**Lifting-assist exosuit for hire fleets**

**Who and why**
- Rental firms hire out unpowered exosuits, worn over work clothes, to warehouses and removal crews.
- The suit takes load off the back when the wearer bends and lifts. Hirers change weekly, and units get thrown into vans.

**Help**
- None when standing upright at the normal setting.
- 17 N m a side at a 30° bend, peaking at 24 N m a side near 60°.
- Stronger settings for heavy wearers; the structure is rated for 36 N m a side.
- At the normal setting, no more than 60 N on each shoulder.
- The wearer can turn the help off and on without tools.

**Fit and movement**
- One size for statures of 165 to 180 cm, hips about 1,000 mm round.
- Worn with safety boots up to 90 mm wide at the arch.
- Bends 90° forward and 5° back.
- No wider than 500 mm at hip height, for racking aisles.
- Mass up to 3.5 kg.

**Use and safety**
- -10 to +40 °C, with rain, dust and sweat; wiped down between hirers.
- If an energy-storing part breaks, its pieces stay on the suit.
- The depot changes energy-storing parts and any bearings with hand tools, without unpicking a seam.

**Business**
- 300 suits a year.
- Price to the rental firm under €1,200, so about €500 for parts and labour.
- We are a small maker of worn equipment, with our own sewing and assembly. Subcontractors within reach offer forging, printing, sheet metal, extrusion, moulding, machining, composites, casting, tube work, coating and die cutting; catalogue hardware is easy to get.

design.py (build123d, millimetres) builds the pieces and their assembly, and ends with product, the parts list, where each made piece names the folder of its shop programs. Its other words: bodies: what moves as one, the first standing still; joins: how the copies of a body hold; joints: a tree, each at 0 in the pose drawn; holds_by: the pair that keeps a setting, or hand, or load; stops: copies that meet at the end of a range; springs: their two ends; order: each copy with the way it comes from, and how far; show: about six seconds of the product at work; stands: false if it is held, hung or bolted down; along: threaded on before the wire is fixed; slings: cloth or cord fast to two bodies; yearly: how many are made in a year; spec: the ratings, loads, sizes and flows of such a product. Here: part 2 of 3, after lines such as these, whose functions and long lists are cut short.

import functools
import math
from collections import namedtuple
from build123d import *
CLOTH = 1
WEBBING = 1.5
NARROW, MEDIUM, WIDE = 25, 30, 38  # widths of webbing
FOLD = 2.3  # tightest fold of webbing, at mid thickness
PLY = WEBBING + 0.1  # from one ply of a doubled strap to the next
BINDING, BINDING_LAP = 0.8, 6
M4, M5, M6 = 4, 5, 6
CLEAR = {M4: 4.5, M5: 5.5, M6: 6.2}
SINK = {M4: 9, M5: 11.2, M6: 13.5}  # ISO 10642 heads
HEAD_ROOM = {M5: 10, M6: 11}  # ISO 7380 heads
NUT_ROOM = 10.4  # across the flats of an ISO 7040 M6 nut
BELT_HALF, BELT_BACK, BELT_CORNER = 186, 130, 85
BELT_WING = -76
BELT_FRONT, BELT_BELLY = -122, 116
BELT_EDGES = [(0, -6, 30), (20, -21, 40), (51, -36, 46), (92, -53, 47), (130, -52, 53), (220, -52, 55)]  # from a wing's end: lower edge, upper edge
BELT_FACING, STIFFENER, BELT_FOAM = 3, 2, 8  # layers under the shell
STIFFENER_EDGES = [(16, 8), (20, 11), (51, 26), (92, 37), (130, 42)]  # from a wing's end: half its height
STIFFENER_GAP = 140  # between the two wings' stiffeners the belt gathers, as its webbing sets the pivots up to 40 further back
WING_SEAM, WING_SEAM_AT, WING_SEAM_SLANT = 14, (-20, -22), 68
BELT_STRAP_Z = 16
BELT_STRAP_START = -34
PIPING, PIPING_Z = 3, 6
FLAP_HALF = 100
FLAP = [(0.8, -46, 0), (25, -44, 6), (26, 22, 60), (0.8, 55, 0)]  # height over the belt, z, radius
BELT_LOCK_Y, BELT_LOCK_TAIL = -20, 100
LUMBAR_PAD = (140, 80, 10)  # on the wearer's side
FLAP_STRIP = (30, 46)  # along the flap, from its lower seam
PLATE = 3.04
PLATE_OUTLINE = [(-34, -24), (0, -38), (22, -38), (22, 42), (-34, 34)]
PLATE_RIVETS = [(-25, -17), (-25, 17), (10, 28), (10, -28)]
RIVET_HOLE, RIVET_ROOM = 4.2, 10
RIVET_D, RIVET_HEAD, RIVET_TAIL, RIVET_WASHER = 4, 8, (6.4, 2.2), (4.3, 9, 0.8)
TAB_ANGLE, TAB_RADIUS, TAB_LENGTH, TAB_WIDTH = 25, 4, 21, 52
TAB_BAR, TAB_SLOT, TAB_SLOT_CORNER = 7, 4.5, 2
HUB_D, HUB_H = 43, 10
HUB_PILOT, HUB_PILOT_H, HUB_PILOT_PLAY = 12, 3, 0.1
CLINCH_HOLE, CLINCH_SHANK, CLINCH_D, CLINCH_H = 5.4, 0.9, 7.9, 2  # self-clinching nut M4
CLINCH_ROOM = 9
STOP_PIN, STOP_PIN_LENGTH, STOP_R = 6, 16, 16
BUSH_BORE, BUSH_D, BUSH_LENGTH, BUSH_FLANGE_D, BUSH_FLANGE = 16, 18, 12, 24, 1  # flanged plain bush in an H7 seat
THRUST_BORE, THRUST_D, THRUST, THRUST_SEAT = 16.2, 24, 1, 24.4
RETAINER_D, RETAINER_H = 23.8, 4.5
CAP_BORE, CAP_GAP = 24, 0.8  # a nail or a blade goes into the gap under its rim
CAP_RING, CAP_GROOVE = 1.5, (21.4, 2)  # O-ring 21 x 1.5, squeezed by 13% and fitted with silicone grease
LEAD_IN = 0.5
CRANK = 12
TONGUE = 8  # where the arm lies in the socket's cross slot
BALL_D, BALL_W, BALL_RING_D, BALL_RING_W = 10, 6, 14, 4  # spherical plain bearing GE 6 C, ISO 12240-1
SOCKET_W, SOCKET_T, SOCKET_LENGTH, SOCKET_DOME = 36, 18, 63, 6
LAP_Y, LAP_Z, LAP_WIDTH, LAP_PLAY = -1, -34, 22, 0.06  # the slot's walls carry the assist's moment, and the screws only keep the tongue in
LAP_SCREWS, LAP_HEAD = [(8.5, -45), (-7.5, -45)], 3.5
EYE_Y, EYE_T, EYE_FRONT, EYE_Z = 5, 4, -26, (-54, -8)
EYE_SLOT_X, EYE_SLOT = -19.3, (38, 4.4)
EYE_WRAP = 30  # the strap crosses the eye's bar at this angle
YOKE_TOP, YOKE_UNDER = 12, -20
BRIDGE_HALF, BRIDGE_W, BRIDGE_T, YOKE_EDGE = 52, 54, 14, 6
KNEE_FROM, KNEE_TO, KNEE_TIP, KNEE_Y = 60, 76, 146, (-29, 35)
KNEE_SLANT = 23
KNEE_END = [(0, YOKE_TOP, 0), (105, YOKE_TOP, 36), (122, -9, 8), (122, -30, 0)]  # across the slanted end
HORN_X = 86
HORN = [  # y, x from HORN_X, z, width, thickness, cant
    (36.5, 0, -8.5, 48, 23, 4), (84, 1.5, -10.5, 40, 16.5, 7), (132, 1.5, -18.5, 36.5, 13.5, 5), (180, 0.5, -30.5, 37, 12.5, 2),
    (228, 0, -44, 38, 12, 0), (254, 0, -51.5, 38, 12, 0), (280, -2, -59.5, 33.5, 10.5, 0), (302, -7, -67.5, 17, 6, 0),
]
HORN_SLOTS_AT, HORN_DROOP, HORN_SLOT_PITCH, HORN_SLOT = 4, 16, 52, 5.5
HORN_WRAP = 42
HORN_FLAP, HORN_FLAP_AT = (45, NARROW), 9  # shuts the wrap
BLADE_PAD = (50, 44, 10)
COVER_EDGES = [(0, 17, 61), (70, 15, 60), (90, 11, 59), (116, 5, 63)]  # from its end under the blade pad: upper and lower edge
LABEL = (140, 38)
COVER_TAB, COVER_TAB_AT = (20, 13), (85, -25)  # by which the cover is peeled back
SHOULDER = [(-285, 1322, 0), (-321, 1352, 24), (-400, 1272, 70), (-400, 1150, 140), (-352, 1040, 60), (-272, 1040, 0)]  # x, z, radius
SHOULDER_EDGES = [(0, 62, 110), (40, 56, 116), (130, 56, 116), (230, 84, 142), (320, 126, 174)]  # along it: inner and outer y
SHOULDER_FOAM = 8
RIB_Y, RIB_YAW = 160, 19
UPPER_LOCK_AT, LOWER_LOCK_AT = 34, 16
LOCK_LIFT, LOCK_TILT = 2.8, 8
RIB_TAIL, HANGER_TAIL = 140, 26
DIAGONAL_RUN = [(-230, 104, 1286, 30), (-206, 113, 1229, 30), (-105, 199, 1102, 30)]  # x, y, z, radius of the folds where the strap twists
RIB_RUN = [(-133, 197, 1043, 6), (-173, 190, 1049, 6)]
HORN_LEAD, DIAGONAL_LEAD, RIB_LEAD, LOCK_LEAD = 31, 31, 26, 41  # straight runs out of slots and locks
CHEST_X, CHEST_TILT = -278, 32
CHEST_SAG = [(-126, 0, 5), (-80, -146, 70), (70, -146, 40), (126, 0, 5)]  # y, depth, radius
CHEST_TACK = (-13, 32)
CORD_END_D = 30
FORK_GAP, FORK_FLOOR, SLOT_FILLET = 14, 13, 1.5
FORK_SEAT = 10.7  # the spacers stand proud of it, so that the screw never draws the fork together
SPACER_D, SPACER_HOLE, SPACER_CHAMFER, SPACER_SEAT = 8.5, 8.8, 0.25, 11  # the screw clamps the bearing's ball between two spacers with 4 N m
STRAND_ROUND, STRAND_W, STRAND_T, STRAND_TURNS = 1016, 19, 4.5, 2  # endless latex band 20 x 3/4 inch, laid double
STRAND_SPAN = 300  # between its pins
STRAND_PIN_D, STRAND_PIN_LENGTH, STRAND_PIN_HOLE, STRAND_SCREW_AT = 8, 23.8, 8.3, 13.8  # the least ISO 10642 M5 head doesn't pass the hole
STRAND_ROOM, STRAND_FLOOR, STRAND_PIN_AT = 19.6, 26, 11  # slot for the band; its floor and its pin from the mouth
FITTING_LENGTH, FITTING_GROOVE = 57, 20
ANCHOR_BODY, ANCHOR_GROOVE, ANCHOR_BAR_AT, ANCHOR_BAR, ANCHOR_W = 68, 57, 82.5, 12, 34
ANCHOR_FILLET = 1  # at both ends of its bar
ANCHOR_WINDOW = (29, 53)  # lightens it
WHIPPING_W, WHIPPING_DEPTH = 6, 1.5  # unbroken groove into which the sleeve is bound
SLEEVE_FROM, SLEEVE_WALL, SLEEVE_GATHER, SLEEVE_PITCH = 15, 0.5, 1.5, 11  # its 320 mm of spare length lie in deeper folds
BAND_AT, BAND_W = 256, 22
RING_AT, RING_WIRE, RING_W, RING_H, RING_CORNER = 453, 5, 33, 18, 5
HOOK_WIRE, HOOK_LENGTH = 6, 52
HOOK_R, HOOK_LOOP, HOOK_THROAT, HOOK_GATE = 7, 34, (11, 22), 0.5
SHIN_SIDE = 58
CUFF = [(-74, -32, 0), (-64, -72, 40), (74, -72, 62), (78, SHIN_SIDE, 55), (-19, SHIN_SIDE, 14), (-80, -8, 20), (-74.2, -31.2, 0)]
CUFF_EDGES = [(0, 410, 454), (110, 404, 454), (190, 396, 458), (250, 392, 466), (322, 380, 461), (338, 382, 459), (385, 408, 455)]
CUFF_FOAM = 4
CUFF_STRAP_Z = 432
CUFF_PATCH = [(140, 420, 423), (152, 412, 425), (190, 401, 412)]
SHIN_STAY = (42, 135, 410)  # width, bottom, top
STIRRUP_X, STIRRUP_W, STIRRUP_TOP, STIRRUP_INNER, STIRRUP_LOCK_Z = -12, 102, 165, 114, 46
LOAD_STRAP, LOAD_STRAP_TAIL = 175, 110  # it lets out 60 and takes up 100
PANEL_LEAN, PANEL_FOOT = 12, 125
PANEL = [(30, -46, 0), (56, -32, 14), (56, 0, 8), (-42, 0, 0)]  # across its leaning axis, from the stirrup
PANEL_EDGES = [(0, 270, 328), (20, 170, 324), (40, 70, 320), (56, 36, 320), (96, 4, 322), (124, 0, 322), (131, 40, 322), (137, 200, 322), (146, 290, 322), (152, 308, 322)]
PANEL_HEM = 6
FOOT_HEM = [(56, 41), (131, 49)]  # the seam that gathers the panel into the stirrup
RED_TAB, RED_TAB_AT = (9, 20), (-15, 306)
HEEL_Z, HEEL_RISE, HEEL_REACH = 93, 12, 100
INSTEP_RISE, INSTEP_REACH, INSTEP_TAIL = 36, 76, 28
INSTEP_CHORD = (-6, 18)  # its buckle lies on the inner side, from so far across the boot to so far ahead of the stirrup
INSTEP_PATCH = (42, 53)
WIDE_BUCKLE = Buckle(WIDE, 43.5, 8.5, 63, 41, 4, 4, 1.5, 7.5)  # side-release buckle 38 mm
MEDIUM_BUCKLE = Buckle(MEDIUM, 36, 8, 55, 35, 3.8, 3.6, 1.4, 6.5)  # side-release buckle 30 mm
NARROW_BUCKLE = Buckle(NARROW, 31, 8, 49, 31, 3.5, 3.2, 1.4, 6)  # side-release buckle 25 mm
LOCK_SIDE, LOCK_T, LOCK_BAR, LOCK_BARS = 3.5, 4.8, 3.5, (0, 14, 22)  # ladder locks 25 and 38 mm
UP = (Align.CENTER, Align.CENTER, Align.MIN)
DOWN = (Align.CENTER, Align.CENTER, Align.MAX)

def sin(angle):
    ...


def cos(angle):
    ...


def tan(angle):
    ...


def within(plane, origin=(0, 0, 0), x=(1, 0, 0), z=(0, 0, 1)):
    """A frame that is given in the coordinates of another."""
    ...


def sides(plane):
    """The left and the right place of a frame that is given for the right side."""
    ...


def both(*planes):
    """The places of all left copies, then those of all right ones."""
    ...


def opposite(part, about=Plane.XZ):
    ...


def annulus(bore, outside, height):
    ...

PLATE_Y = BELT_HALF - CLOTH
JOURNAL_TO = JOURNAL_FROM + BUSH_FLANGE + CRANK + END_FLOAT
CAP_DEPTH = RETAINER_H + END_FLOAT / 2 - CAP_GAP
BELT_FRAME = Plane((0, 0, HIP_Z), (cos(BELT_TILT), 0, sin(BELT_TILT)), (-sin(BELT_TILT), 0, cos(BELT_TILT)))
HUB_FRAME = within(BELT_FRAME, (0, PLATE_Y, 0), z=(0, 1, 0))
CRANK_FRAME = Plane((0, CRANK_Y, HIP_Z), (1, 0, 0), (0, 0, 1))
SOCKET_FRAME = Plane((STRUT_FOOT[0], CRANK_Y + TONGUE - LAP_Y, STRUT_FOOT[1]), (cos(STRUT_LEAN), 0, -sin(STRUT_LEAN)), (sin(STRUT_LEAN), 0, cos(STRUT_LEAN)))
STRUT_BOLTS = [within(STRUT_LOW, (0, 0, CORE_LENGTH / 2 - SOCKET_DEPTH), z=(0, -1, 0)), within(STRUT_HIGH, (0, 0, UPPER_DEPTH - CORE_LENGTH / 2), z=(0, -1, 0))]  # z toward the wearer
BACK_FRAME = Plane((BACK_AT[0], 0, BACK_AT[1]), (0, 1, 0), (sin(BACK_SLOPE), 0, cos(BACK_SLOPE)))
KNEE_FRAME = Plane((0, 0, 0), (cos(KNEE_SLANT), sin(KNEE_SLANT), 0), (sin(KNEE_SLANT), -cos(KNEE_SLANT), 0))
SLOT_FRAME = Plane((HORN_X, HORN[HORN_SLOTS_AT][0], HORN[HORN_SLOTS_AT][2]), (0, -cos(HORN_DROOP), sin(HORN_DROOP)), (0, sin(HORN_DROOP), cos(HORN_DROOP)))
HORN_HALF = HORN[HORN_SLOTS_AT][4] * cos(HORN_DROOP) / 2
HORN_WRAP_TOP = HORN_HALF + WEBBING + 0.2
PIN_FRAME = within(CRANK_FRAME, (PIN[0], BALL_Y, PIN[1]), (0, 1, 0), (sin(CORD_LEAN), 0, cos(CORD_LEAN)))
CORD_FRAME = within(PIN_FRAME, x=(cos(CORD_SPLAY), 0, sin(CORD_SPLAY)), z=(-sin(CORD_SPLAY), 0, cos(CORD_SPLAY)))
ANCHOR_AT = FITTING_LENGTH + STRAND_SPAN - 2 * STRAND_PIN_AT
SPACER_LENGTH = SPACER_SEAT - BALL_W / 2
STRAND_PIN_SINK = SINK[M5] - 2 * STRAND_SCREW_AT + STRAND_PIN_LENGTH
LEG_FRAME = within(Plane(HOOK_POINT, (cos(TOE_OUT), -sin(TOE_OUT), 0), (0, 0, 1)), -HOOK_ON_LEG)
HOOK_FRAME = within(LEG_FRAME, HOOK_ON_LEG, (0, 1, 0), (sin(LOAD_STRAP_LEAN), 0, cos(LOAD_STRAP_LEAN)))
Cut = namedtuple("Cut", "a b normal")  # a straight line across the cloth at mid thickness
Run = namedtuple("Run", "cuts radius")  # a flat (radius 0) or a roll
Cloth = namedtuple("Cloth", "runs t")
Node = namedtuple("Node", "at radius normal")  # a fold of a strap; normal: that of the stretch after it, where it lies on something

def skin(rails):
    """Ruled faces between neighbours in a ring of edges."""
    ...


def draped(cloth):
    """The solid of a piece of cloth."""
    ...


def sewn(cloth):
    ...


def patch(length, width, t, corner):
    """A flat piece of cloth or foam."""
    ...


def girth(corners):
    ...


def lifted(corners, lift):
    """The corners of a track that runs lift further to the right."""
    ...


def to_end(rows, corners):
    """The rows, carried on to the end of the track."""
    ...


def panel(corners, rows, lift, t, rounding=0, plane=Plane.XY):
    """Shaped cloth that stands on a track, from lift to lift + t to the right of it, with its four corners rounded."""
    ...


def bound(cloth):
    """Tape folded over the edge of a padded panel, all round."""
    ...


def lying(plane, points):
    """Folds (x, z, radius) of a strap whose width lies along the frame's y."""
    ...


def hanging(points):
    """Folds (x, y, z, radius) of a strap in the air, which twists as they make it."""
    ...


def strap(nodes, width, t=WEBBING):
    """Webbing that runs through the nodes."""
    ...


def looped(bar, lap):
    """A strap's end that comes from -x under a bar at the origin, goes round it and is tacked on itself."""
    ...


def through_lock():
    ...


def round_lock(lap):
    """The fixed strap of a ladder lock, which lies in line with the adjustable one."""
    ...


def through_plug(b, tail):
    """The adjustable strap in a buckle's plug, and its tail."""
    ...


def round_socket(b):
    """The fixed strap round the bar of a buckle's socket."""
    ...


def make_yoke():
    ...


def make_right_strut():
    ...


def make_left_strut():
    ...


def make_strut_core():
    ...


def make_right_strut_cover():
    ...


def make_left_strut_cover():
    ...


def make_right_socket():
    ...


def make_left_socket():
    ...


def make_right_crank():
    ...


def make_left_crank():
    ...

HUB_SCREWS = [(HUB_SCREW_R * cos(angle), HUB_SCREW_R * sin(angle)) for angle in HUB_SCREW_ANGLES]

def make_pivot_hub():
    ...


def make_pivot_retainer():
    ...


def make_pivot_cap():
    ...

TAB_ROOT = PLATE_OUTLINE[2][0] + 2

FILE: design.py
TAB_FRAME = Plane((TAB_ROOT + TAB_RADIUS * sin(TAB_ANGLE), TAB_RADIUS * (1 - cos(TAB_ANGLE)), BELT_STRAP_Z), (cos(TAB_ANGLE), sin(TAB_ANGLE), 0), (sin(TAB_ANGLE), -cos(TAB_ANGLE), 0))


def plate_outline():
    """The flat of the backing plate, up to the bend of its tab."""
    with BuildSketch(mode=Mode.PRIVATE) as flat:
        Polygon(*PLATE_OUTLINE, align=None)
        fillet([flat.vertices().sort_by_distance(PLATE_OUTLINE[k])[0] for k in (0, 1, 2, 4)], 8)
        with Locations((TAB_ROOT, BELT_STRAP_Z)):
            Rectangle(TAB_ROOT - PLATE_OUTLINE[2][0], TAB_WIDTH, align=(Align.MAX, Align.CENTER))
    return flat.sketch


def tab_outline():
    """The tab that comes out through the belt, with its slot for 38 mm webbing."""
    with BuildSketch(mode=Mode.PRIVATE) as tab:
        Rectangle(TAB_LENGTH, TAB_WIDTH, align=(Align.MIN, Align.CENTER))
        fillet(tab.vertices().group_by(Axis.X)[-1], 3)
        with Locations((TAB_LENGTH - TAB_BAR - TAB_SLOT / 2, 0)):
            RectangleRounded(TAB_SLOT, WIDE + 2, TAB_SLOT_CORNER, mode=Mode.SUBTRACT)
    return tab.sketch


@functools.cache
def make_right_backing_plate():
    with BuildPart() as plate:
        extrude(Plane.XZ * plate_outline(), PLATE, dir=(0, -1, 0))
        revolve(plate.faces().sort_by(Axis.X)[-1], Axis((TAB_ROOT, TAB_RADIUS, 0), (0, 0, 1)), TAB_ANGLE)
        extrude(TAB_FRAME * tab_outline(), PLATE, dir=TAB_FRAME.z_dir)
        with Locations(Plane.XZ.offset(PLATE)):
            Hole(HUB_PILOT / 2, PLATE)
            with Locations(*HUB_SCREWS):
                Hole(CLINCH_HOLE / 2, PLATE)
        with Locations(Plane.ZX), Locations(*[(z, x) for x, z in PLATE_RIVETS]):
            CounterSinkHole(RIVET_HOLE / 2, RIVET_HEAD / 2, PLATE, 90)
    return plate.part


def make_left_backing_plate():
    return opposite(make_right_backing_plate())


# ---- Belt
BELT = [(BELT_WING, -BELT_HALF, 0), (BELT_BACK, -BELT_HALF, BELT_CORNER), (BELT_BACK, BELT_HALF, BELT_CORNER), (BELT_WING, BELT_HALF, 0)]
BELT_T = 2 * CLOTH + BELT_FACING + STIFFENER + BELT_FOAM
BELT_STRAP_FRAME = Plane((0, 0, BELT_STRAP_Z), (1, 0, 0), (0, 1, 0))
BELT_BUCKLE_FRAME = Plane((BELT_FRONT, 0, BELT_STRAP_Z), (0, 1, 0), (-1, 0, 0))
LOCK_RISE = LOCK_T / 2 + WEBBING + PLY  # of a ladder lock's middle, over what its straps lie on
BELT_LOCK_FRAME = Plane((BELT_BACK + LOCK_RISE, BELT_LOCK_Y, BELT_STRAP_Z), (0, 1, 0), (1, 0, 0))
FLAP_FRAME = Plane((BELT_BACK, 0, 0), (1, 0, 0), (0, -1, 0))


def belt_layer(depth, t):
    return panel(BELT, BELT_EDGES + [(girth(BELT) - u, low, high) for u, low, high in BELT_EDGES[::-1]], -depth - t, t, 14)


def punched(cloth, holes):
    """A layer of the belt with the same holes in both wings."""
    with BuildPart() as layer:
        add(draped(cloth))
        extrude(Plane.XZ * holes, BELT_HALF + 1, both=True, mode=Mode.SUBTRACT)
    return layer.part


def belt_shell():
    return belt_layer(0, CLOTH)


def make_belt_shell():
    with BuildSketch() as holes:
        Circle(HUB_D / 2 + 0.5)
        with Locations((TAB_ROOT + 4, BELT_STRAP_Z)):
            RectangleRounded(19, TAB_WIDTH + 1, 1)
    return punched(belt_shell(), holes.sketch)


def belt_facing():
    return belt_layer(CLOTH, BELT_FACING)


def make_belt_facing():
    with BuildSketch() as window:  # the backing plate lies in this layer
        Polygon(*PLATE_OUTLINE, align=None)
        with Locations((TAB_ROOT + 3, BELT_STRAP_Z)):
            Rectangle(14, TAB_WIDTH)
        offset(amount=0.5)
    return punched(belt_facing(), window.sketch)


def belt_stiffener():
    """The left wing's; turned over, it is the right one's."""
    rows = [*STIFFENER_EDGES, ((girth(BELT) - STIFFENER_GAP) / 2, STIFFENER_EDGES[-1][1])]
    return panel(BELT, [(u, -half, half) for u, half in rows], -CLOTH - PLATE - STIFFENER, STIFFENER, 4)


def plate_holes(rivet):
    """Room for a backing plate's rivets and nuts."""
    with BuildSketch(mode=Mode.PRIVATE) as holes:
        with Locations(*PLATE_RIVETS):
            Circle(rivet / 2)
        with Locations(*HUB_SCREWS):
            Circle(CLINCH_ROOM / 2)
    return holes.sketch


def make_belt_stiffener():
    return punched(belt_stiffener(), plate_holes(RIVET_HOLE))


def belt_foam():
    return belt_layer(BELT_T - CLOTH - BELT_FOAM, BELT_FOAM)


def make_belt_foam():
    return punched(belt_foam(), plate_holes(RIVET_ROOM))


def belt_lining():
    return belt_layer(BELT_T - CLOTH, CLOTH)


def make_belt_lining():
    return sewn(belt_lining())


def make_belt_binding():
    return bound(belt_layer(0, BELT_T))


def belt_webbing_track():
    """From the bar of the left tab round the back of the belt to that of the right tab, and the frame of that bar."""
    bar = TAB_FRAME.from_local_coords((TAB_LENGTH - TAB_BAR / 2, 0, PLATE / 2)) + Vector(0, PLATE_Y, 0)
    centre, radius = Vector(BELT_BACK - BELT_CORNER, BELT_HALF - BELT_CORNER, BELT_STRAP_Z), BELT_CORNER + WEBBING / 2
    reach, under = bar - centre, (math.hypot(TAB_BAR, PLATE) + WEBBING) / 2
    fall = math.degrees(math.atan2(reach.X, reach.Y) + math.acos((radius + under) / reach.length))
    frame = Plane(bar, (-cos(fall), sin(fall), 0), (sin(fall), cos(fall), 0))
    end, y = frame.from_local_coords((0, 0, -under)), centre.Y + radius * tan(45 - fall / 2)
    return [(end.X, -end.Y, 0), (centre.X + radius, -y, radius), (centre.X + radius, y, radius), (end.X, end.Y, 0)], frame


def belt_webbing_end():
    """The folds of its right end: the belt's corner, three round the tab's bar, and two where it is tacked on itself."""
    corners, bar = belt_webbing_track()
    turn = [(n.at.X, n.at.Y, n.radius) for n in lying(bar, looped(math.hypot(TAB_BAR, PLATE), 0)[:3])]
    radius, centre = BELT_CORNER + WEBBING / 2 + PLY, Vector(BELT_BACK - BELT_CORNER, BELT_HALF - BELT_CORNER)
    land = Vector(turn[2][:2]) - centre
    start = math.degrees(math.atan2(land.X, land.Y) + math.acos(radius / land.length))
    middle, end = start + 8, start + 16  # the tacked end follows the belt's corner
    tack = [centre + Vector(sin(middle), cos(middle)) * (radius / cos(8)), centre + Vector(sin(end), cos(end)) * radius + Vector(cos(end), -sin(end)) * 3]
    return [corners[2], *turn, (tack[0].X, tack[0].Y, radius), (tack[1].X, tack[1].Y, 0)]


def belt_webbing():
    """From the right tab to the adjuster under the lumbar cover, which sets the pivots fore and aft."""
    lock = through_lock()
    return strap(lying(BELT_STRAP_FRAME, belt_webbing_end()[::-1]) + lying(BELT_LOCK_FRAME, [*lock, (BELT_LOCK_TAIL, lock[-1][1], 0)]), WIDE)


def make_belt_webbing():
    return sewn(belt_webbing())


def belt_lock_strap():
    left = [(x, -y, radius) for x, y, radius in belt_webbing_end()[::-1]]
    return strap(lying(BELT_STRAP_FRAME, left) + lying(BELT_LOCK_FRAME, round_lock(WIDE)), WIDE)


def make_belt_lock_strap():
    return sewn(belt_lock_strap())


def make_wing_seam():
    return patch(WING_SEAM, PIPING, CLOTH, 0.5)


def belt_piping():
    """Over the webbing's tacked end and round the belt's corner to the lumbar cover."""
    *_, start, bend, end = belt_webbing_end()
    back = BELT_BACK + WEBBING / 2
    corner = end[1] + (back - end[0]) * (end[1] - bend[1]) / (end[0] - bend[0])
    corners = [(back, FLAP_HALF + 2, 0), (back, corner, BELT_CORNER - 6), bend, (*start[:2], 0)]
    return panel(corners, to_end([(0, -PIPING / 2, PIPING / 2)], corners), WEBBING / 2, CLOTH, plane=Plane.XZ)


def make_belt_piping():
    return sewn(belt_piping())


def belt_front(side, end):
    y = side * (BELT_HALF + BINDING + WEBBING / 2)
    sewn_on = [(BELT_STRAP_START, y - side * BINDING, 0), (BELT_WING + 22, y - side * BINDING, 10), (BELT_WING + 16, y, 10)]
    belly = [(BELT_WING - 12, y, 14), (BELT_FRONT + WEBBING / 2, side * BELT_BELLY, 30)]
    return strap(lying(BELT_STRAP_FRAME, sewn_on + belly) + lying(BELT_BUCKLE_FRAME, end), WIDE)


def belt_fixed_strap():
    end = round_socket(WIDE_BUCKLE)
    return belt_front(-1, [*end, (end[-1][0] - 1.5 * WIDE, end[-1][1], 0)])


def make_belt_fixed_strap():
    return sewn(belt_fixed_strap())


def belt_pull_strap():
    return belt_front(1, through_plug(WIDE_BUCKLE, 90))


def make_belt_pull_strap():
    return sewn(belt_pull_strap())


def lumbar_flap():
    return panel(FLAP, to_end([(0, -FLAP_HALF, FLAP_HALF)], FLAP), 0, WEBBING, plane=FLAP_FRAME)


def make_lumbar_flap():
    return sewn(lumbar_flap())


def lumbar_strip():
    return panel(FLAP, [(u, -FLAP_HALF, FLAP_HALF) for u in FLAP_STRIP], WEBBING, CLOTH / 2, plane=FLAP_FRAME)


def make_lumbar_strip():
    return sewn(lumbar_strip())


def make_lumbar_gusset():
    with BuildPart() as gusset:
        with BuildSketch() as side:
            Polygon(*[c[:2] for c in FLAP], align=None)
            for x, z, radius in FLAP[1:-1]:
                fillet(side.vertices().sort_by_distance((x, z))[0], radius)
            Rectangle(2 * WEBBING, 200, mode=Mode.SUBTRACT)  # it stands on the belt's webbing
        extrude(amount=CLOTH)
    return gusset.part


def make_lumbar_pad():
    return patch(*LUMBAR_PAD, 15)


# ---- Yoke cover and harness
def yoke_cover():
    """One band over the yoke, folded round both knees and under the blade pads."""
    under = YOKE_UNDER - BLADE_PAD[2]
    corners = [(64, under, 0), (KNEE_END[-1][0], under, 12), *KNEE_END[-2:0:-1], (KNEE_FROM, YOKE_TOP, 0)]
    length, edge = girth(corners), BRIDGE_W / 2 - 2
    inner = [KNEE_FROM * tan(KNEE_SLANT) + way * edge / cos(KNEE_SLANT) for way in (-1, 1)]
    right = panel(corners, [*COVER_EDGES, (length, *inner)], 0, CLOTH, plane=KNEE_FRAME).runs
    left = [Run([Cut(*(Vector(-v.X, v.Y, v.Z) for v in cut)) for cut in run.cuts[::-1]], run.radius) for run in right[::-1]]
    return Cloth([*right, Run([right[-1].cuts[-1], left[0].cuts[0]], 0), *left], CLOTH)


def make_yoke_cover():
    return sewn(yoke_cover())


def cuffed(half, bottom, top, radius, width):
    """A band closed round a bar of rounded section, with its seam underneath."""
    x, low, high, r = half + CLOTH / 2, bottom - CLOTH / 2, top + CLOTH / 2, radius + CLOTH / 2
    return strap(lying(Plane.XY, [(0.2, low, 0), (x, low, r), (x, high, r), (-x, high, r), (-x, low, r), (-0.2, low, 0)]), width, CLOTH)


def yoke_sleeve():
    return cuffed(BRIDGE_W / 2, YOKE_TOP - CLOTH - BRIDGE_T, YOKE_TOP - CLOTH, YOKE_EDGE, 2 * BRIDGE_HALF)


def make_yoke_sleeve():
    return sewn(yoke_sleeve())


def horn_wrap():
    return cuffed(HORN[HORN_SLOTS_AT][3] / 2 + 0.4, -HORN_HALF - 0.1, HORN_WRAP_TOP, 5, HORN_WRAP)


def make_horn_wrap():
    return sewn(horn_wrap())


def make_horn_flap():
    return patch(*HORN_FLAP, WEBBING, 4)


def make_cover_tab():
    return patch(*COVER_TAB, WEBBING, 3)


def make_label_patch():
    return patch(*LABEL, WEBBING, 4)


def make_blade_pad():
    return patch(*BLADE_PAD, 8)


SHOULDER_T = 2 * CLOTH + SHOULDER_FOAM


def shoulder_layer(depth, t):
    rows = [(u, -outer, -inner) for u, inner, outer in to_end(SHOULDER_EDGES, SHOULDER)]
    return panel(SHOULDER, rows, -depth - t, t, 14, Plane.XZ)


def shoulder_shell():
    return shoulder_layer(0, CLOTH)


def make_right_shoulder_shell():
    return sewn(shoulder_shell())


def make_left_shoulder_shell():
    return opposite(make_right_shoulder_shell())


def shoulder_foam():
    return shoulder_layer(CLOTH, SHOULDER_FOAM)


def make_right_shoulder_foam():
    return sewn(shoulder_foam())


def make_left_shoulder_foam():
    return opposite(make_right_shoulder_foam())


def shoulder_lining():
    return shoulder_layer(CLOTH + SHOULDER_FOAM, CLOTH)


def make_right_shoulder_lining():
    return sewn(shoulder_lining())


def make_left_shoulder_lining():
    return opposite(make_right_shoulder_lining())


def make_right_shoulder_binding():
    return bound(shoulder_layer(0, SHOULDER_T))


def make_left_shoulder_binding():
    return opposite(make_right_shoulder_binding())


def lock_frame(start, toward, distance, y):
    """A ladder lock on the shoulder pad: x toward its adjustable strap, z off the pad."""
    way = (Vector(SHOULDER[toward][:2]) - Vector(SHOULDER[start][:2])).normalized()
    sense = toward - start
    frame = Plane((SHOULDER[toward][0], y, SHOULDER[toward][1]), (way.X, 0, way.Y), (sense * way.Y, 0, -sense * way.X))
    return within(frame, (distance, 0, WEBBING + LOCK_LIFT))


UPPER_TAB = lock_frame(2, 1, -UPPER_LOCK_AT, HORN_X)
UPPER_LOCK = within(UPPER_TAB, x=(cos(LOCK_TILT), 0, sin(LOCK_TILT)), z=(-sin(LOCK_TILT), 0, cos(LOCK_TILT)))
LOWER_LOCK = within(lock_frame(4, 5, LOWER_LOCK_AT, RIB_Y), x=(cos(RIB_YAW), -sin(RIB_YAW), 0))
CHEST_FRAME = Plane((CHEST_X, 0, SHOULDER[-1][1] - PLY - 1.5 * WEBBING), (0, 1, 0), (-sin(CHEST_TILT), 0, cos(CHEST_TILT)))
CHEST_SLOPE = Vector(CHEST_SAG[3][0] - CHEST_SAG[2][0], 0, CHEST_SAG[3][1] - CHEST_SAG[2][1]).normalized()
CHEST_BUCKLE_FRAME = within(CHEST_FRAME, Vector(CHEST_SAG[2][0], 0, CHEST_SAG[2][1]) + CHEST_SLOPE * 48, -CHEST_SLOPE, Vector(0, 1, 0).cross(CHEST_SLOPE)).offset(WEBBING / 2)


def lock_tab():
    loop = looped(2 * LOCK_LIFT, 1.5 * NARROW)
    return strap(lying(Plane.XY, [(loop[-1][0], loop[0][1], 0), *loop]), NARROW)


def make_lock_tab():
    return sewn(lock_tab())


def harness_nodes():
    """From the shoulder pad up through the horn, down to the socket's eye and round the ribs to the pad's other end."""
    lock = through_lock()
    main, tail, out = lock[0][1], lock[-1][1], LOCK_BARS[2] + 7
    hanger = [(out + HANGER_TAIL * cos(14), tail + HANGER_TAIL * sin(14), 0), (out, tail, 6), *lock[::-1], (out + 4, main, 8)]
    x, top = HORN_SLOT_PITCH / 2, HORN_HALF + WEBBING / 2 + 0.2
    horn = [(-x, -top - 4, 6), (-x, top, FOLD), (x, top, FOLD), (x, top - HORN_LEAD, 10)]
    r = EYE_T / 2 + WEBBING / 2 + 0.3
    apex, eye = EYE_SLOT_X - EYE_SLOT[1] / 2 + r, []
    for way, lead, radius in ((-1, DIAGONAL_LEAD, 15), (-1, 0, r), (1, 0, r), (1, RIB_LEAD, 6)):
        point = (apex - lead * cos(EYE_WRAP), EYE_Y + way * r, sum(EYE_Z) / 2 - way * (r * tan(EYE_WRAP) + lead * sin(EYE_WRAP)))
        eye.append(Node(SOCKET_FRAME.from_local_coords(point), radius, SOCKET_FRAME.y_dir if len(eye) % 2 == 0 else None))
    ribs = [(lock[0][0] + LOCK_LEAD, main, 6), *lock, (out + 1, tail, 4), (out + 1, RIB_TAIL, 0)]
    slots = Plane(Location(BACK_FRAME) * Location(SLOT_FRAME))
    return lying(UPPER_LOCK, hanger) + lying(slots, horn) + hanging(DIAGONAL_RUN) + eye + hanging(RIB_RUN) + lying(LOWER_LOCK, ribs)


def harness_strap():
    return strap(harness_nodes(), NARROW)


def make_right_harness_strap():
    return sewn(harness_strap())


def make_left_harness_strap():
    return opposite(make_right_harness_strap())


def chest_tack(side):
    """The end of a chest strap, tacked across the lower lock's tab."""
    return Node(CHEST_FRAME.origin + Vector(CHEST_TACK[0], side * (CHEST_SAG[-1][0] + CHEST_TACK[1]), 0), 0, Vector(0, 0, 1))


def chest_pull_strap():
    return strap([chest_tack(-1)] + lying(CHEST_FRAME, CHEST_SAG[:3]) + lying(CHEST_BUCKLE_FRAME, through_plug(NARROW_BUCKLE, 30)), NARROW)


def make_chest_pull_strap():
    return sewn(chest_pull_strap())


def chest_fixed_strap():
    end = round_socket(NARROW_BUCKLE)
    end = lying(CHEST_BUCKLE_FRAME, [*end, (end[-1][0] - NARROW, end[-1][1], 0)])
    return strap([chest_tack(1), lying(CHEST_FRAME, CHEST_SAG[:1:-1])[0], *end], NARROW)


def make_chest_fixed_strap():
    return sewn(chest_fixed_strap())


# ---- Cords
def cross_slot(width, low, high):
    """A slot right through a cord's end piece, between two cheeks."""
    with BuildPart(mode=Mode.PRIVATE) as slot:
        with BuildSketch(Plane.XZ), Locations((0, (low + high) / 2)):
            RectangleRounded(width, high - low, SLOT_FILLET)
        extrude(amount=CORD_END_D, both=True)
    return slot.part


def strand_seat():
    """The slot for the band, from its mouth at z = 0 upward, and the countersunk holes for the pin across it."""
    with BuildPart(mode=Mode.PRIVATE) as seat:
        with Locations(Plane((STRAND_SCREW_AT, 0, STRAND_PIN_AT), z_dir=(1, 0, 0))):
            Cylinder(STRAND_PIN_HOLE / 2, STRAND_SCREW_AT, align=DOWN)
            Cone(M5 / 2, SINK[M5] / 2, (SINK[M5] - M5) / 2, align=DOWN)
            Cylinder(SINK[M5] / 2, CORD_END_D / 2, align=UP)
        mirror(about=Plane.YZ)
        add(cross_slot(STRAND_ROOM, -STRAND_PIN_AT, STRAND_FLOOR))
    return seat.part


def whipping_groove(depth):
    return Pos(0, 0, -depth - WHIPPING_W) * annulus(CORD_END_D - 2 * WHIPPING_DEPTH, CORD_END_D + 2, WHIPPING_W)


def make_tip_fitting():
    """Its fork is square, so that it works either way round and in any stance."""
    r = CORD_END_D / 2
    with BuildPart() as fitting:
        with BuildSketch(Plane.YZ):
            with BuildLine():
                Polyline((0, r), (0, -FITTING_LENGTH), (r, -FITTING_LENGTH), (r, 0))
                CenterArc((0, 0), r, 0, 90)
            make_face()
        revolve()
        add(cross_slot(FORK_GAP, -FORK_FLOOR, CORD_END_D), mode=Mode.SUBTRACT)
        with Locations(Plane.YZ.offset(r)):
            CounterBoreHole(SPACER_HOLE / 2, HEAD_ROOM[M6] / 2, r - FORK_SEAT, CORD_END_D)
        with BuildSketch(Plane.YZ.offset(-FORK_SEAT)):
            RegularPolygon(NUT_ROOM / 2, 6, major_radius=False)
        extrude(amount=-r, mode=Mode.SUBTRACT)
        add([Pos(0, 0, -FITTING_LENGTH) * strand_seat(), whipping_groove(FITTING_GROOVE)], mode=Mode.SUBTRACT)
    return fitting.part


def make_cord_anchor():
    with BuildPart() as anchor:
        Cylinder(CORD_END_D / 2, ANCHOR_BODY + 4, align=DOWN)
        fillet(anchor.edges().sort_by(Axis.Z)[0], 4)
        with BuildSketch(Plane.YZ):  # the eye for 25 mm webbing
            with Locations((0, -ANCHOR_BODY)):
                RectangleRounded(ANCHOR_W, ANCHOR_BAR_AT - ANCHOR_BODY + ANCHOR_BAR / 2 + 1.5, 3, align=(Align.CENTER, Align.MAX))
            with Locations((0, -ANCHOR_BODY - 6)):
                Rectangle(NARROW + 2, 20, align=(Align.CENTER, Align.MAX), mode=Mode.SUBTRACT)
        extrude(amount=ANCHOR_BAR / 2 + 1.5, both=True)
        with Locations((0, 0, -ANCHOR_BAR_AT)):
            Cylinder(ANCHOR_BAR / 2, NARROW + 3, rotation=(90, 0, 0))
        fillet(anchor.edges(Select.LAST).filter_by(GeomType.CIRCLE), ANCHOR_FILLET)
        add([Rot(180, 0, 0) * strand_seat(), cross_slot(STRAND_ROOM, -ANCHOR_WINDOW[1], -ANCHOR_WINDOW[0]), whipping_groove(ANCHOR_GROOVE)], mode=Mode.SUBTRACT)
    return anchor.part


def make_tip_spacer():
    with BuildPart() as spacer:
        Cylinder(SPACER_D / 2, SPACER_LENGTH, align=UP)
        chamfer(spacer.edges().sort_by(Axis.Z)[-1], SPACER_CHAMFER)
        Hole(CLEAR[M6] / 2)
    return spacer.part


def make_latex_band():
    # as stretched and thinned, with its two turns drawn as one
    round_pins = 2 * STRAND_SPAN + math.pi * (STRAND_PIN_D + STRAND_TURNS * STRAND_T)
    thinning = math.sqrt(STRAND_ROUND / STRAND_TURNS / round_pins)
    with BuildPart() as band:
        with BuildSketch(Plane.YZ):
            SlotCenterToCenter(STRAND_SPAN, STRAND_PIN_D + 2 * STRAND_TURNS * STRAND_T * thinning, rotation=90)
            SlotCenterToCenter(STRAND_SPAN, STRAND_PIN_D, rotation=90, mode=Mode.SUBTRACT)
        extrude(amount=STRAND_W * thinning / 2, both=True)
    return band.part


def make_strand_pin():
    """Tapped M5 right through; the heads of its two screws seat on its ends and keep it between the cheeks."""
    with BuildPart() as pin:
        Cylinder(STRAND_PIN_D / 2, STRAND_PIN_LENGTH)
        with Locations(*[Plane((0, 0, way * STRAND_PIN_LENGTH / 2), z_dir=(0, 0, way)) for way in (-1, 1)]):
            CounterSinkHole(M5 / 2, STRAND_PIN_SINK / 2, STRAND_PIN_LENGTH / 2, 90)
    return pin.part


def make_cord_sleeve():
    """Gathered in wrinkles, and smooth where it is bound to the end pieces and under the grade band."""
    creases = [(SLEEVE_FROM, 0, 0)]
    for start, end in ((FITTING_GROOVE + WHIPPING_W + 2, BAND_AT - BAND_W / 2 - 1), (BAND_AT + BAND_W / 2 + 1, ANCHOR_AT + ANCHOR_GROOVE - 2)):
        count = 2 * round((end - start) / SLEEVE_PITCH)
        for k in range(count + 1):
            free, crest = 0 < k < count, k % 2
            creases.append((start + (end - start) * (k + 0.2 * free * sin(67 * k)) / count, crest * SLEEVE_GATHER * (0.8 + 0.2 * sin(50 * k)), 0.2 * crest * sin(720 * k / count)))
    creases.append((ANCHOR_AT + ANCHOR_BODY - 0.5, 0, 0))
    outer, inner = ([Edge.make_circle(CORD_END_D / 2 + wall + bulge, Plane((0, 0, -depth), (1, 0, 0), (0, slant, 1))) for depth, bulge, slant in creases] for wall in (SLEEVE_WALL, 0))
    with BuildPart() as sleeve:
        add(Solid(Shell(skin(outer + inner[::-1]))))
    return sleeve.part


def grade_band():
    r = CORD_END_D / 2 + SLEEVE_WALL
    ring = [(0, -r, 0), (r, -r, r), (r, r, r), (-r, r, r), (-r, -r, r), (0, -r, 0)]
    return panel(ring, [(u, -BAND_W / 2, BAND_W / 2) for u in (0, girth(ring) - 0.5)], 0, CLOTH)


def make_grade_band():
    return sewn(grade_band())


def cord_loop():
    """An endless loop from the anchor's bar to the ring, lapped on its inner side."""
    upper, lower, span = (ANCHOR_BAR + WEBBING) / 2, (RING_WIRE + WEBBING) / 2, RING_AT - ANCHOR_AT - ANCHOR_BAR_AT
    turn = lower + span
    points = [(-upper, 8 - span, 0), (-upper, upper, upper), (upper, upper, upper), (upper, 14 - span, 10), (lower, 4 - span, 10),
              (lower, -turn, lower), (-lower, -turn, lower), (-lower, 2.5 - span, FOLD), (-upper - PLY, 7 - span, FOLD), (-upper - PLY, -2, 0)]
    return strap(lying(Plane.XY, points), NARROW)


def make_cord_loop():
    return sewn(cord_loop())


# ---- Leg anchors
PANEL_FRAME = Plane((STIRRUP_X, SHIN_SIDE + 2 * WEBBING, PANEL_FOOT), (cos(PANEL_LEAN), 0, -sin(PANEL_LEAN)), (sin(PANEL_LEAN), 0, cos(PANEL_LEAN)))
STIRRUP_FRAME = within(LEG_FRAME, (STIRRUP_X, SHIN_SIDE + 3 * WEBBING - STIRRUP_W / 2, 0), (0, 1, 0))
CUFF_STRAP_FRAME = Plane((0, 0, CUFF_STRAP_Z), (1, 0, 0), (0, 1, 0))

CUFF_FRONT = Vector(CUFF[5][0] - CUFF[4][0], 0, CUFF[5][1] - CUFF[4][1]).normalized()
CUFF_BUCKLE_FRAME = within(Plane((CUFF[4][0], 0, CUFF[4][1]), CUFF_FRONT, Vector(0, 1, 0).cross(CUFF_FRONT)), (WIDE_BUCKLE.socket + 15, 0, WEBBING))


def cuff_shell():
    return panel(CUFF, to_end(CUFF_EDGES, CUFF), -CLOTH, CLOTH)


def make_right_cuff_shell():
    return sewn(cuff_shell())


def make_left_cuff_shell():
    return opposite(make_right_cuff_shell())


def cuff_pad():
    return panel(CUFF, [(u, low + 1, high - 1) for u, low, high in to_end(CUFF_EDGES, CUFF)], -CLOTH - CUFF_FOAM, CUFF_FOAM)


def make_right_cuff_pad():
    return sewn(cuff_pad())


def make_left_cuff_pad():
    return opposite(make_right_cuff_pad())


def cuff_patch():
    return panel(CUFF, CUFF_PATCH, 0, CLOTH / 2)


def make_right_cuff_patch():
    return sewn(cuff_patch())


def make_left_cuff_patch():
    return opposite(make_right_cuff_patch())


def cuff_fixed_strap():
    under, over = (lifted(CUFF, lift)[4] for lift in (WEBBING / 2, WEBBING / 2 + PLY))
    loop = lying(CUFF_BUCKLE_FRAME, round_socket(WIDE_BUCKLE))
    return strap(lying(Plane.XY, [(under[0] + 28, under[1], 0), under]) + loop + lying(Plane.XY, [over, (over[0] + 28, over[1], 0)]), WIDE)


def make_cuff_fixed_strap():
    return sewn(cuff_fixed_strap())


def cuff_pull_strap():
    """Sewn on beyond the cuff's opening, which it draws shut."""
    ring = lifted(CUFF, WEBBING / 2)
    return strap(lying(Plane.XY, [(ring[1][0] + 45, ring[1][1], 0), ring[1], ring[5]]) + lying(CUFF_BUCKLE_FRAME, through_plug(WIDE_BUCKLE, 16)), WIDE)


def make_cuff_pull_strap():
    return sewn(cuff_pull_strap())


def make_shin_stay():
    width, bottom, top = SHIN_STAY
    with BuildPart() as stay:
        with BuildSketch() as outline:
            Polygon((-NARROW / 2 - 3, bottom), (NARROW / 2 + 6, bottom), (width, top), (0, top), align=None)
            fillet(outline.vertices(), 4)
        extrude(amount=WEBBING / 2, both=True)
    return stay.part


def shin_panel():
    return panel(PANEL, to_end(PANEL_EDGES, PANEL), 0, WEBBING, plane=PANEL_FRAME)


def make_right_shin_panel():
    return sewn(shin_panel())


def make_left_shin_panel():
    return opposite(make_right_shin_panel())


def panel_hem():
    return panel(PANEL, [(u, top - PANEL_HEM, top) for u, _, top in to_end(PANEL_EDGES, PANEL)], WEBBING, CLOTH, plane=PANEL_FRAME)


def make_right_panel_hem():
    return sewn(panel_hem())


def make_left_panel_hem():
    return opposite(make_right_panel_hem())


def foot_hem():
    return panel(PANEL, [(u, low, low + PANEL_HEM) for u, low in FOOT_HEM], WEBBING, CLOTH, plane=PANEL_FRAME)


def make_right_foot_hem():
    return sewn(foot_hem())


def make_left_foot_hem():
    return opposite(make_right_foot_hem())


def pull_tab():
    return strap(lying(Plane.XY, [(CLOTH / 2, -4, 0), (CLOTH / 2, 3, 2), (RED_TAB[0], 3, 0)]), RED_TAB[1], CLOTH)


def make_pull_tab():
    return sewn(pull_tab())


STIRRUP_LOCK_FRAME = Plane((-STIRRUP_W / 2 - LOCK_RISE, 0, STIRRUP_LOCK_Z), (0, 0, 1), (-1, 0, 0))


def stirrup():
    x, z = (STIRRUP_W + WEBBING) / 2, WEBBING / 2
    return strap(lying(Plane.XY, [(x, STIRRUP_TOP, 0), (x, z, 5), (-x, z, 5)]) + lying(STIRRUP_LOCK_FRAME, round_lock(NARROW)), NARROW)


def make_stirrup():
    return sewn(stirrup())


def stirrup_pull_strap():
    """It draws the stirrup up under the sole, and its tail points away from the floor."""
    lock, top = through_lock(), STIRRUP_INNER - STIRRUP_LOCK_Z
    return strap(lying(Plane.XY, [(top, lock[0][1], 0), *lock, (top, lock[-1][1], 0)]), NARROW)


def make_stirrup_pull_strap():
    return sewn(stirrup_pull_strap())


def heel_strap():
    x = (STIRRUP_W - WEBBING) / 2
    return strap(lying(Plane.XY, [(x, -NARROW / 2, 0), (x, HEEL_REACH, x - 4), (-x, HEEL_REACH, x - 4), (-x, -NARROW / 2, 0)]), MEDIUM)


def make_heel_strap():
    return sewn(heel_strap())


INSTEP_HALF = (STIRRUP_W - 3 * WEBBING) / 2
INSTEP = [(INSTEP_HALF, -NARROW / 2, 0), (INSTEP_HALF, INSTEP_REACH, 44), (INSTEP_CHORD[0], INSTEP_REACH, 12), (PLY - INSTEP_HALF, INSTEP_CHORD[1], 8), (PLY - INSTEP_HALF, -NARROW / 2, 0)]
INSTEP_SIDE = Vector(INSTEP[2][0] - INSTEP[3][0], 0, INSTEP[2][1] - INSTEP[3][1]).normalized()
INSTEP_BUCKLE_FRAME = within(Plane((INSTEP[3][0], 0, INSTEP[3][1]), INSTEP_SIDE, INSTEP_SIDE.cross(Vector(0, 1, 0))), (MEDIUM_BUCKLE.socket + 11, 0, WEBBING / 2))


def instep_strap():
    """Its tail lies back on it, over the laces."""
    turn = lifted(INSTEP, PLY)[2]
    tail = lying(Plane.XY, [turn, (turn[0] + INSTEP_TAIL, turn[1], 0)])
    return strap(lying(Plane.XY, INSTEP[:3]) + lying(INSTEP_BUCKLE_FRAME, through_plug(MEDIUM_BUCKLE, 0)[:4]) + tail, MEDIUM)


def make_instep_strap():
    return sewn(instep_strap())


def instep_fixed_strap():
    """Doubled round the socket's bar, with both ends under the heel strap."""
    loop = lying(INSTEP_BUCKLE_FRAME, round_socket(MEDIUM_BUCKLE))
    return strap(lying(Plane.XY, INSTEP[:2:-1]) + loop + lying(Plane.XY, lifted(INSTEP, PLY)[3:]), MEDIUM)


def make_instep_fixed_strap():
    return sewn(instep_fixed_strap())


def instep_patch():
    return panel(INSTEP, [(u, -MEDIUM / 2, MEDIUM / 2) for u in INSTEP_PATCH], WEBBING / 2, CLOTH / 2, plane=Plane.XZ)


def make_instep_patch():
    return sewn(instep_patch())


# ---- Bought hardware
def make_buckle_socket(b):
    deep = b.socket - 1.6 * b.bar - b.slot
    with BuildPart() as socket:
        with BuildSketch():
            RectangleRounded(b.socket, b.w, 0.1 * b.w, align=(Align.MAX, Align.CENTER))
            with Locations((-b.mouth - 0.45 * (deep - b.mouth), 0)), GridLocations(0, 1.24 * b.w, 1, 2):  # bays where fingers reach the prongs
                Ellipse(0.42 * (deep - b.mouth), 0.27 * b.w, mode=Mode.SUBTRACT)
        extrude(amount=b.h)
        with BuildSketch(Plane.XZ):
            Polygon((0, 0), (0, b.h), (-0.7 * deep, b.h), (-b.socket, 0.72 * b.h), (-b.socket, 0.28 * b.h), (-0.7 * deep, 0), align=None)
        extrude(amount=b.w, both=True, mode=Mode.INTERSECT)
        with Locations((-deep / 2, 0, b.h / 2)):
            Box(deep, 0.84 * b.w, b.h - 2 * b.wall, mode=Mode.SUBTRACT)
        with Locations((-b.mouth - 0.43 * (deep - b.mouth), 0, b.h / 2)):
            Box(0.86 * (deep - b.mouth), b.w + 1, b.h - 2 * b.wall, mode=Mode.SUBTRACT)
        with Locations((b.bar + b.slot / 2 - b.socket, 0)):
            Box(b.slot, b.strap + 1, 3 * b.h, mode=Mode.SUBTRACT)
    return socket.part


def make_buckle_plug(b):
    tip, base = b.socket - 1.6 * b.bar - b.slot - 1, b.length - b.socket
    arm, thick, barb = 0.42 * b.w - 0.2, 0.09 * b.w, -b.mouth - 0.2
    with BuildPart() as plug:
        with BuildSketch(Plane.XY.offset(b.wall + 0.2)):
            with BuildLine():  # a prong, with its shoulder behind the socket's mouth
                Polyline((1, arm - thick), (1, arm), (barb, arm), (barb, b.w / 2))
                Spline((barb, b.w / 2), (-(b.mouth + tip) / 2, 0.47 * b.w), (-tip, 0.24 * b.w))
                Polyline((-tip, 0.24 * b.w), (-tip, 0.17 * b.w), (-(b.mouth + tip) / 2, arm - thick), (1, arm - thick))
            make_face()
            mirror(about=Plane.XZ)
            with Locations((1 - 0.42 * tip, 0)):
                Rectangle(0.84 * tip, 0.12 * b.w)
        extrude(amount=b.h - 2 * b.wall - 0.4, dir=(0, 0, 1))
        with BuildSketch(Plane.XZ):
            Polygon((0.1, 0), (0.1, b.h), (0.2 * base, b.h), (base, 0.7 * b.h), (base, 0.3 * b.h), (0.2 * base, 0), align=None)
        extrude(amount=b.w / 2, both=True)
        fillet(plug.edges().group_by(Axis.X)[-1].filter_by(Axis.Z), 0.1 * b.w)
        with Locations(*[(base - b.bar - b.slot / 2 - k * (b.bar + b.slot), 0) for k in (0, 1)]):
            Box(b.slot, b.strap + 1, 3 * b.h, mode=Mode.SUBTRACT)
    return plug.part


def make_ladder_lock(webbing=NARROW):
    with BuildPart() as lock:
        with BuildSketch():
            with Locations((LOCK_BARS[2] / 2, 0)):
                RectangleRounded(LOCK_BARS[2] + LOCK_BAR, webbing + 2 * LOCK_SIDE, 3)
            for start, end in zip(LOCK_BARS, LOCK_BARS[1:]):
                with Locations(((start + end) / 2, 0)):
                    Rectangle(end - start - LOCK_BAR, webbing + 1, mode=Mode.SUBTRACT)
        extrude(amount=LOCK_T / 2, both=True)
        chamfer(lock.edges().group_by(Axis.Z)[0] + lock.edges().group_by(Axis.Z)[-1], 0.5)
    return lock.part


def make_d_ring():
    half, side = RING_W / 2, RING_CORNER + 1
    with BuildPart() as ring:
        with BuildLine(Plane.YZ) as wire:
            FilletPolyline((0, 0), (half, 0), (half, -side), radius=RING_CORNER)
            EllipticalCenterArc((0, -side), half, RING_H - side, start_angle=270, arc_size=90)
        with BuildSketch(Plane.XZ):
            Circle(RING_WIRE / 2)
        sweep(path=wire.wire())
        mirror(about=Plane.XZ)
    return ring.part


def make_snap_hook():
    """A webbing hook whose eye is a ladder lock, at which the cord's tension is set."""
    with BuildPart() as hook:
        with BuildSketch(Plane.XZ), Locations((0, -HOOK_LOOP / 2)):
            SlotOverall(HOOK_LOOP + HOOK_WIRE, 2 * HOOK_R + HOOK_WIRE, rotation=90)
            SlotOverall(HOOK_LOOP - HOOK_WIRE, 2 * HOOK_R - HOOK_WIRE, rotation=90, mode=Mode.SUBTRACT)
        extrude(amount=HOOK_WIRE / 2, both=True)
        fillet(hook.edges().group_by(Axis.Y)[0] + hook.edges().group_by(Axis.Y)[-1], 0.48 * HOOK_WIRE)
        with Locations((HOOK_R, 0, -HOOK_THROAT[0])):
            Box(2 * HOOK_WIRE, 2 * HOOK_WIRE, HOOK_THROAT[1] - HOOK_THROAT[0], align=DOWN, mode=Mode.SUBTRACT)
        for z, x, y in ((1 - HOOK_LOOP, 10, 8), (-44, 6, 12), (-HOOK_LENGTH, LOCK_T - 1, NARROW)):
            with BuildSketch(Plane.XY.offset(z)):
                RectangleRounded(x, y, 0.35 * x)
        loft()
        add(Location(Plane((0, 0, -HOOK_LENGTH), (0, 0, -1), (-1, 0, 0))) * make_ladder_lock())
        add(make_hook_gate(), mode=Mode.SUBTRACT)
    return hook.part


def make_hook_gate():
    """The leaf spring that shuts the hook's throat from inside."""
    with BuildPart() as gate, Locations((HOOK_R - HOOK_WIRE / 2, 0, 2 - HOOK_THROAT[0])):
        Box(HOOK_GATE, HOOK_WIRE - 1, HOOK_LOOP - HOOK_THROAT[0], align=DOWN)
    return gate.part


LOAD_STRAP_FRAME = within(HOOK_FRAME, (0, 0, -HOOK_LENGTH), (0, 0, -1), (-1, 0, 0))


def load_strap():
    lock = through_lock()
    return strap(lying(Plane.XY, [(LOAD_STRAP, lock[0][1], 0), *lock, (LOAD_STRAP_TAIL, lock[-1][1], 0)]), NARROW)


def make_load_strap():
    return sewn(load_strap())


def make_bearing_ball():
    with BuildPart() as ball:
        Sphere(BALL_D / 2)
        Cylinder(BALL_D, BALL_W, mode=Mode.INTERSECT)
        Hole(M6 / 2 + 0.01)
    return ball.part


def make_bearing_ring():
    with BuildPart() as ring:
        Cylinder(BALL_RING_D / 2, BALL_RING_W)
        chamfer(ring.edges().filter_by(GeomType.CIRCLE), 0.3)
        Sphere(BALL_D / 2 + 0.02, mode=Mode.SUBTRACT)
    return ring.part


def make_clinch_nut():
    with BuildPart() as nut:
        Cylinder(CLINCH_D / 2, CLINCH_H, align=UP)
        Cylinder(CLINCH_HOLE / 2, CLINCH_SHANK, align=DOWN)
        Hole(M4 / 2)
    return nut.part


def make_bush():
    with BuildPart() as bush:
        Cylinder(BUSH_D / 2, BUSH_LENGTH - BUSH_FLANGE, align=DOWN)
        chamfer(bush.edges().sort_by(Axis.Z)[0], LEAD_IN)
        Cylinder(BUSH_FLANGE_D / 2, BUSH_FLANGE, align=UP)
        Hole(BUSH_BORE / 2 + 0.025)  # E10 once it is pressed in
    return bush.part


def make_washer(bore, outside, thick):
    return annulus(bore, outside, thick)


def make_cap_ring():
    with BuildPart() as ring:
        Torus((CAP_BORE - CAP_RING) / 2, CAP_RING / 2)
    return ring.part


def make_button_screw(d, length):
    head, key = {M5: (9.5, 3), M6: (10.5, 4)}[d]
    with BuildPart() as screw:
        with BuildSketch(Plane.XZ):
            with BuildLine():
                Polyline((0.38 * d, 0.55 * d), (0, 0.55 * d), (0, -length), (d / 2 - 0.6, -length), (d / 2, 0.6 - length), (d / 2, 0), (head / 2, 0), (head / 2, 0.4))
                RadiusArc((head / 2, 0.4), (0.38 * d, 0.55 * d), -d)
            make_face()
        revolve()
        with BuildSketch(Plane.XY.offset(0.55 * d)):
            RegularPolygon(key / 2, 6, major_radius=False)
        extrude(amount=-0.4 * d, mode=Mode.SUBTRACT)
    return screw.part


def make_countersunk_screw(d, length):
    with BuildPart() as screw:
        Cylinder(d / 2, length, align=DOWN)
        chamfer(screw.edges().sort_by(Axis.Z)[0], 0.1 * d)
        Cone(d / 2, 1.12 * d, 0.62 * d, align=DOWN)
        with BuildSketch():
            RegularPolygon({M4: 2.5, M5: 3, M6: 4}[d] / 2, 6, major_radius=False)
        extrude(amount=-0.45 * d, mode=Mode.SUBTRACT)
    return screw.part


def make_lock_nut(d):
    flats, height, whole = {M5: (8, 4.7, 6.2), M6: (10, 5.2, 7)}[d]
    with BuildPart() as nut:
        Cylinder(0.47 * flats, whole, align=UP)
        chamfer(nut.edges().sort_by(Axis.Z)[-1], 0.6)
        with BuildSketch():
            RegularPolygon(flats / 2, 6, major_radius=False)
        extrude(amount=height)
        Hole(d / 2)
    return nut.part


def make_stop_pin():
    lead = 0.2 * STOP_PIN
    with BuildPart() as pin:
        with Locations((0, 0, lead)):
            Cylinder(STOP_PIN / 2, STOP_PIN_LENGTH - lead, align=UP)
        fillet(pin.edges().sort_by(Axis.Z)[-1], 0.08 * STOP_PIN)
        Cone(STOP_PIN / 2 - lead * tan(15), STOP_PIN / 2, lead, align=UP)
    return pin.part


def make_rivet():
    """As set: flush in the plate, and upset on its washer."""
    grip = PLATE + STIFFENER + RIVET_WASHER[2]
    with BuildPart() as rivet:
        Cylinder(RIVET_D / 2, grip, align=DOWN)
        Cone(RIVET_D / 2, RIVET_HEAD / 2, (RIVET_HEAD - RIVET_D) / 2, align=DOWN)
        with Locations((0, 0, -grip)):
            Cylinder(RIVET_TAIL[0] / 2, RIVET_TAIL[1], align=DOWN)
        fillet(rivet.edges().sort_by(Axis.Z)[0], 1)
    return rivet.part


# ---- Places of the small pieces, on the right side
def in_hub(z, x=0, y=0, up=1):
    return within(HUB_FRAME, (x, -y, z), z=(0, 0, up))


def on_strut(k, z):
    return Plane(Location(SOCKET_FRAME) * Location(STRUT_BOLTS[k])).offset(z)


def on_back(x, y, z, up=1):
    return within(BACK_FRAME, (x, y, z), (0, 1, 0), (0, 0, up))


def on_stirrup(rise, way):
    """A strap round the boot that climbs from the stirrup toward the heel (way 1) or the instep (-1)."""
    return within(STIRRUP_FRAME, (0, 0, HEEL_Z), z=(0, -way * cos(rise), sin(rise)))


def across_cord(depth, x, way=1):
    """On a pin through the cord, with z outward (way 1) or inward (-1)."""
    return within(CORD_FRAME, (way * x, 0, -depth), (0, 1, 0), (way, 0, 0))


ANCHOR_FRAME = CORD_FRAME.offset(-ANCHOR_AT)
STRAND_PINS = (FITTING_LENGTH - STRAND_PIN_AT, ANCHOR_AT + STRAND_PIN_AT)
PAD_X = KNEE_END[-1][0] - 12 - BLADE_PAD[0] / 2
LEFT, RIGHT = 0, 1

if __name__ == "__main__":
    belt, back = Location(BELT_FRAME), Location(BACK_FRAME)
    plates, cranks, sockets, legs = (sides(frame) for frame in (within(BELT_FRAME, (0, PLATE_Y, 0)), CRANK_FRAME, SOCKET_FRAME, LEG_FRAME))
    cuff_straps = Plane(Location(LEG_FRAME) * Location(CUFF_STRAP_FRAME))
    wide_buckles = [*sides(Plane(Location(cuff_straps) * Location(CUFF_BUCKLE_FRAME))), belt * Location(BELT_BUCKLE_FRAME)]
    stirrup_locks = both(Plane(Location(STIRRUP_FRAME) * Location(STIRRUP_LOCK_FRAME)))
    instep_buckles = both(Plane(Location(on_stirrup(INSTEP_RISE, -1)) * Location(INSTEP_BUCKLE_FRAME)))

    def copies(part, places):
        return [place * part for place in places]

    assembly = Compound(children=[
        belt * make_belt_shell(),  # Belt shell-1
        belt * make_belt_facing(),  # Belt facing-1
        *copies(make_belt_stiffener(), [belt, belt * Rot(180, 0, 0)]),  # Belt stiffener
        belt * make_belt_foam(),  # Belt foam-1
        belt * make_belt_lining(),  # Belt lining-1
        belt * make_belt_binding(),  # Belt binding-1
        belt * make_belt_webbing(),  # Belt webbing-1
        belt * make_belt_lock_strap(),  # Belt adjuster strap-1
        belt * Location(BELT_LOCK_FRAME) * make_ladder_lock(WIDE),  # Belt adjuster-1
        *copies(make_wing_seam(), both(within(in_hub(CLOTH, *WING_SEAM_AT), x=(cos(WING_SEAM_SLANT), -sin(WING_SEAM_SLANT), 0)))),  # Wing seam
        *copies(make_belt_piping(), both(within(BELT_FRAME, (0, 0, PIPING_Z), z=(0, 1, 0)))),  # Belt piping
        belt * make_belt_fixed_strap(),  # Belt fixed strap-1
        belt * make_belt_pull_strap(),  # Belt pull strap-1
        belt * make_lumbar_flap(),  # Lumbar cover-1
        belt * make_lumbar_strip(),  # Lumbar reflector-1
        *copies(make_lumbar_gusset(), [belt * Location(FLAP_FRAME.offset(y)) for y in (FLAP_HALF - CLOTH, -FLAP_HALF)]),  # Lumbar gusset
        belt * Location(Plane.YZ.offset(BELT_BACK - BELT_T - LUMBAR_PAD[2])) * make_lumbar_pad(),  # Lumbar pad-1
        plates[LEFT] * make_left_backing_plate(),  # Left backing plate-1
        plates[RIGHT] * make_right_backing_plate(),  # Right backing plate-1
        *copies(make_rivet(), both(*[in_hub(0, x, y) for x, y in PLATE_RIVETS])),  # Rivet
        *copies(make_washer(*RIVET_WASHER), both(*[in_hub(-PLATE - STIFFENER, x, y, -1) for x, y in PLATE_RIVETS])),  # Rivet washer
        *copies(make_pivot_hub(), both(HUB_FRAME)),  # Pivot hub
        *copies(make_clinch_nut(), both(*[in_hub(-PLATE, x, y, -1) for x, y in HUB_SCREWS])),  # Hub nut
        *copies(make_countersunk_screw(M4, 16), both(*[in_hub(HUB_H, x, y) for x, y in HUB_SCREWS])),  # Hub screw, thread lock
        *copies(make_stop_pin(), both(in_hub(0, STOP_R))),  # Stop pin
        *copies(make_washer(THRUST_BORE, THRUST_D, THRUST), both(within(CRANK_FRAME, (0, CRANK - THRUST, 0), z=(0, 1, 0)))),  # Thrust washer
        *copies(make_pivot_retainer(), both(in_hub(JOURNAL_TO))),  # Pivot retainer
        *copies(make_countersunk_screw(M6, 16), both(in_hub(JOURNAL_TO + RETAINER_H))),  # Pivot screw, thread lock
        cranks[LEFT] * make_left_crank(),  # Left hip crank-1
        cranks[RIGHT] * make_right_crank(),  # Right hip crank-1
        *copies(make_bush(), both(within(CRANK_FRAME, z=(0, -1, 0)))),  # Bush
        *copies(make_bearing_ring(), both(within(PIN_FRAME, x=(0, 1, 0), z=(1, 0, 0)))),  # Tip bearing ring
        *copies(make_bearing_ball(), both(across_cord(0, 0))),  # Tip bearing ball
        *copies(make_pivot_cap(), both(in_hub(JOURNAL_TO + RETAINER_H - CAP_DEPTH))),  # Pivot cap
        *copies(make_cap_ring(), both(in_hub(JOURNAL_TO + RETAINER_H / 2))),  # Cap ring
        sockets[LEFT] * make_left_socket(),  # Left socket-1
        sockets[RIGHT] * make_right_socket(),  # Right socket-1
        *copies(make_button_screw(M5, 12), both(*[within(SOCKET_FRAME, (x, LAP_Y - TONGUE + LAP_HEAD, z), z=(0, -1, 0)) for x, z in LAP_SCREWS])),  # Crank screw, thread lock
        sockets[LEFT] * make_left_strut(),  # Left strut-1
        sockets[RIGHT] * make_right_strut(),  # Right strut-1
        sockets[LEFT] * make_left_strut_cover(),  # Left strut cover-1
        sockets[RIGHT] * make_right_strut_cover(),  # Right strut cover-1
        *copies(make_strut_core(), both(*[on_strut(k, 0) for k in (0, 1)])),  # Strut core
        *copies(make_countersunk_screw(M4, 12), both(*[on_strut(k, SOCKET_T / 2) for k in (0, 1)])),  # Strut screw, thread lock
        back * make_yoke(),  # Yoke-1
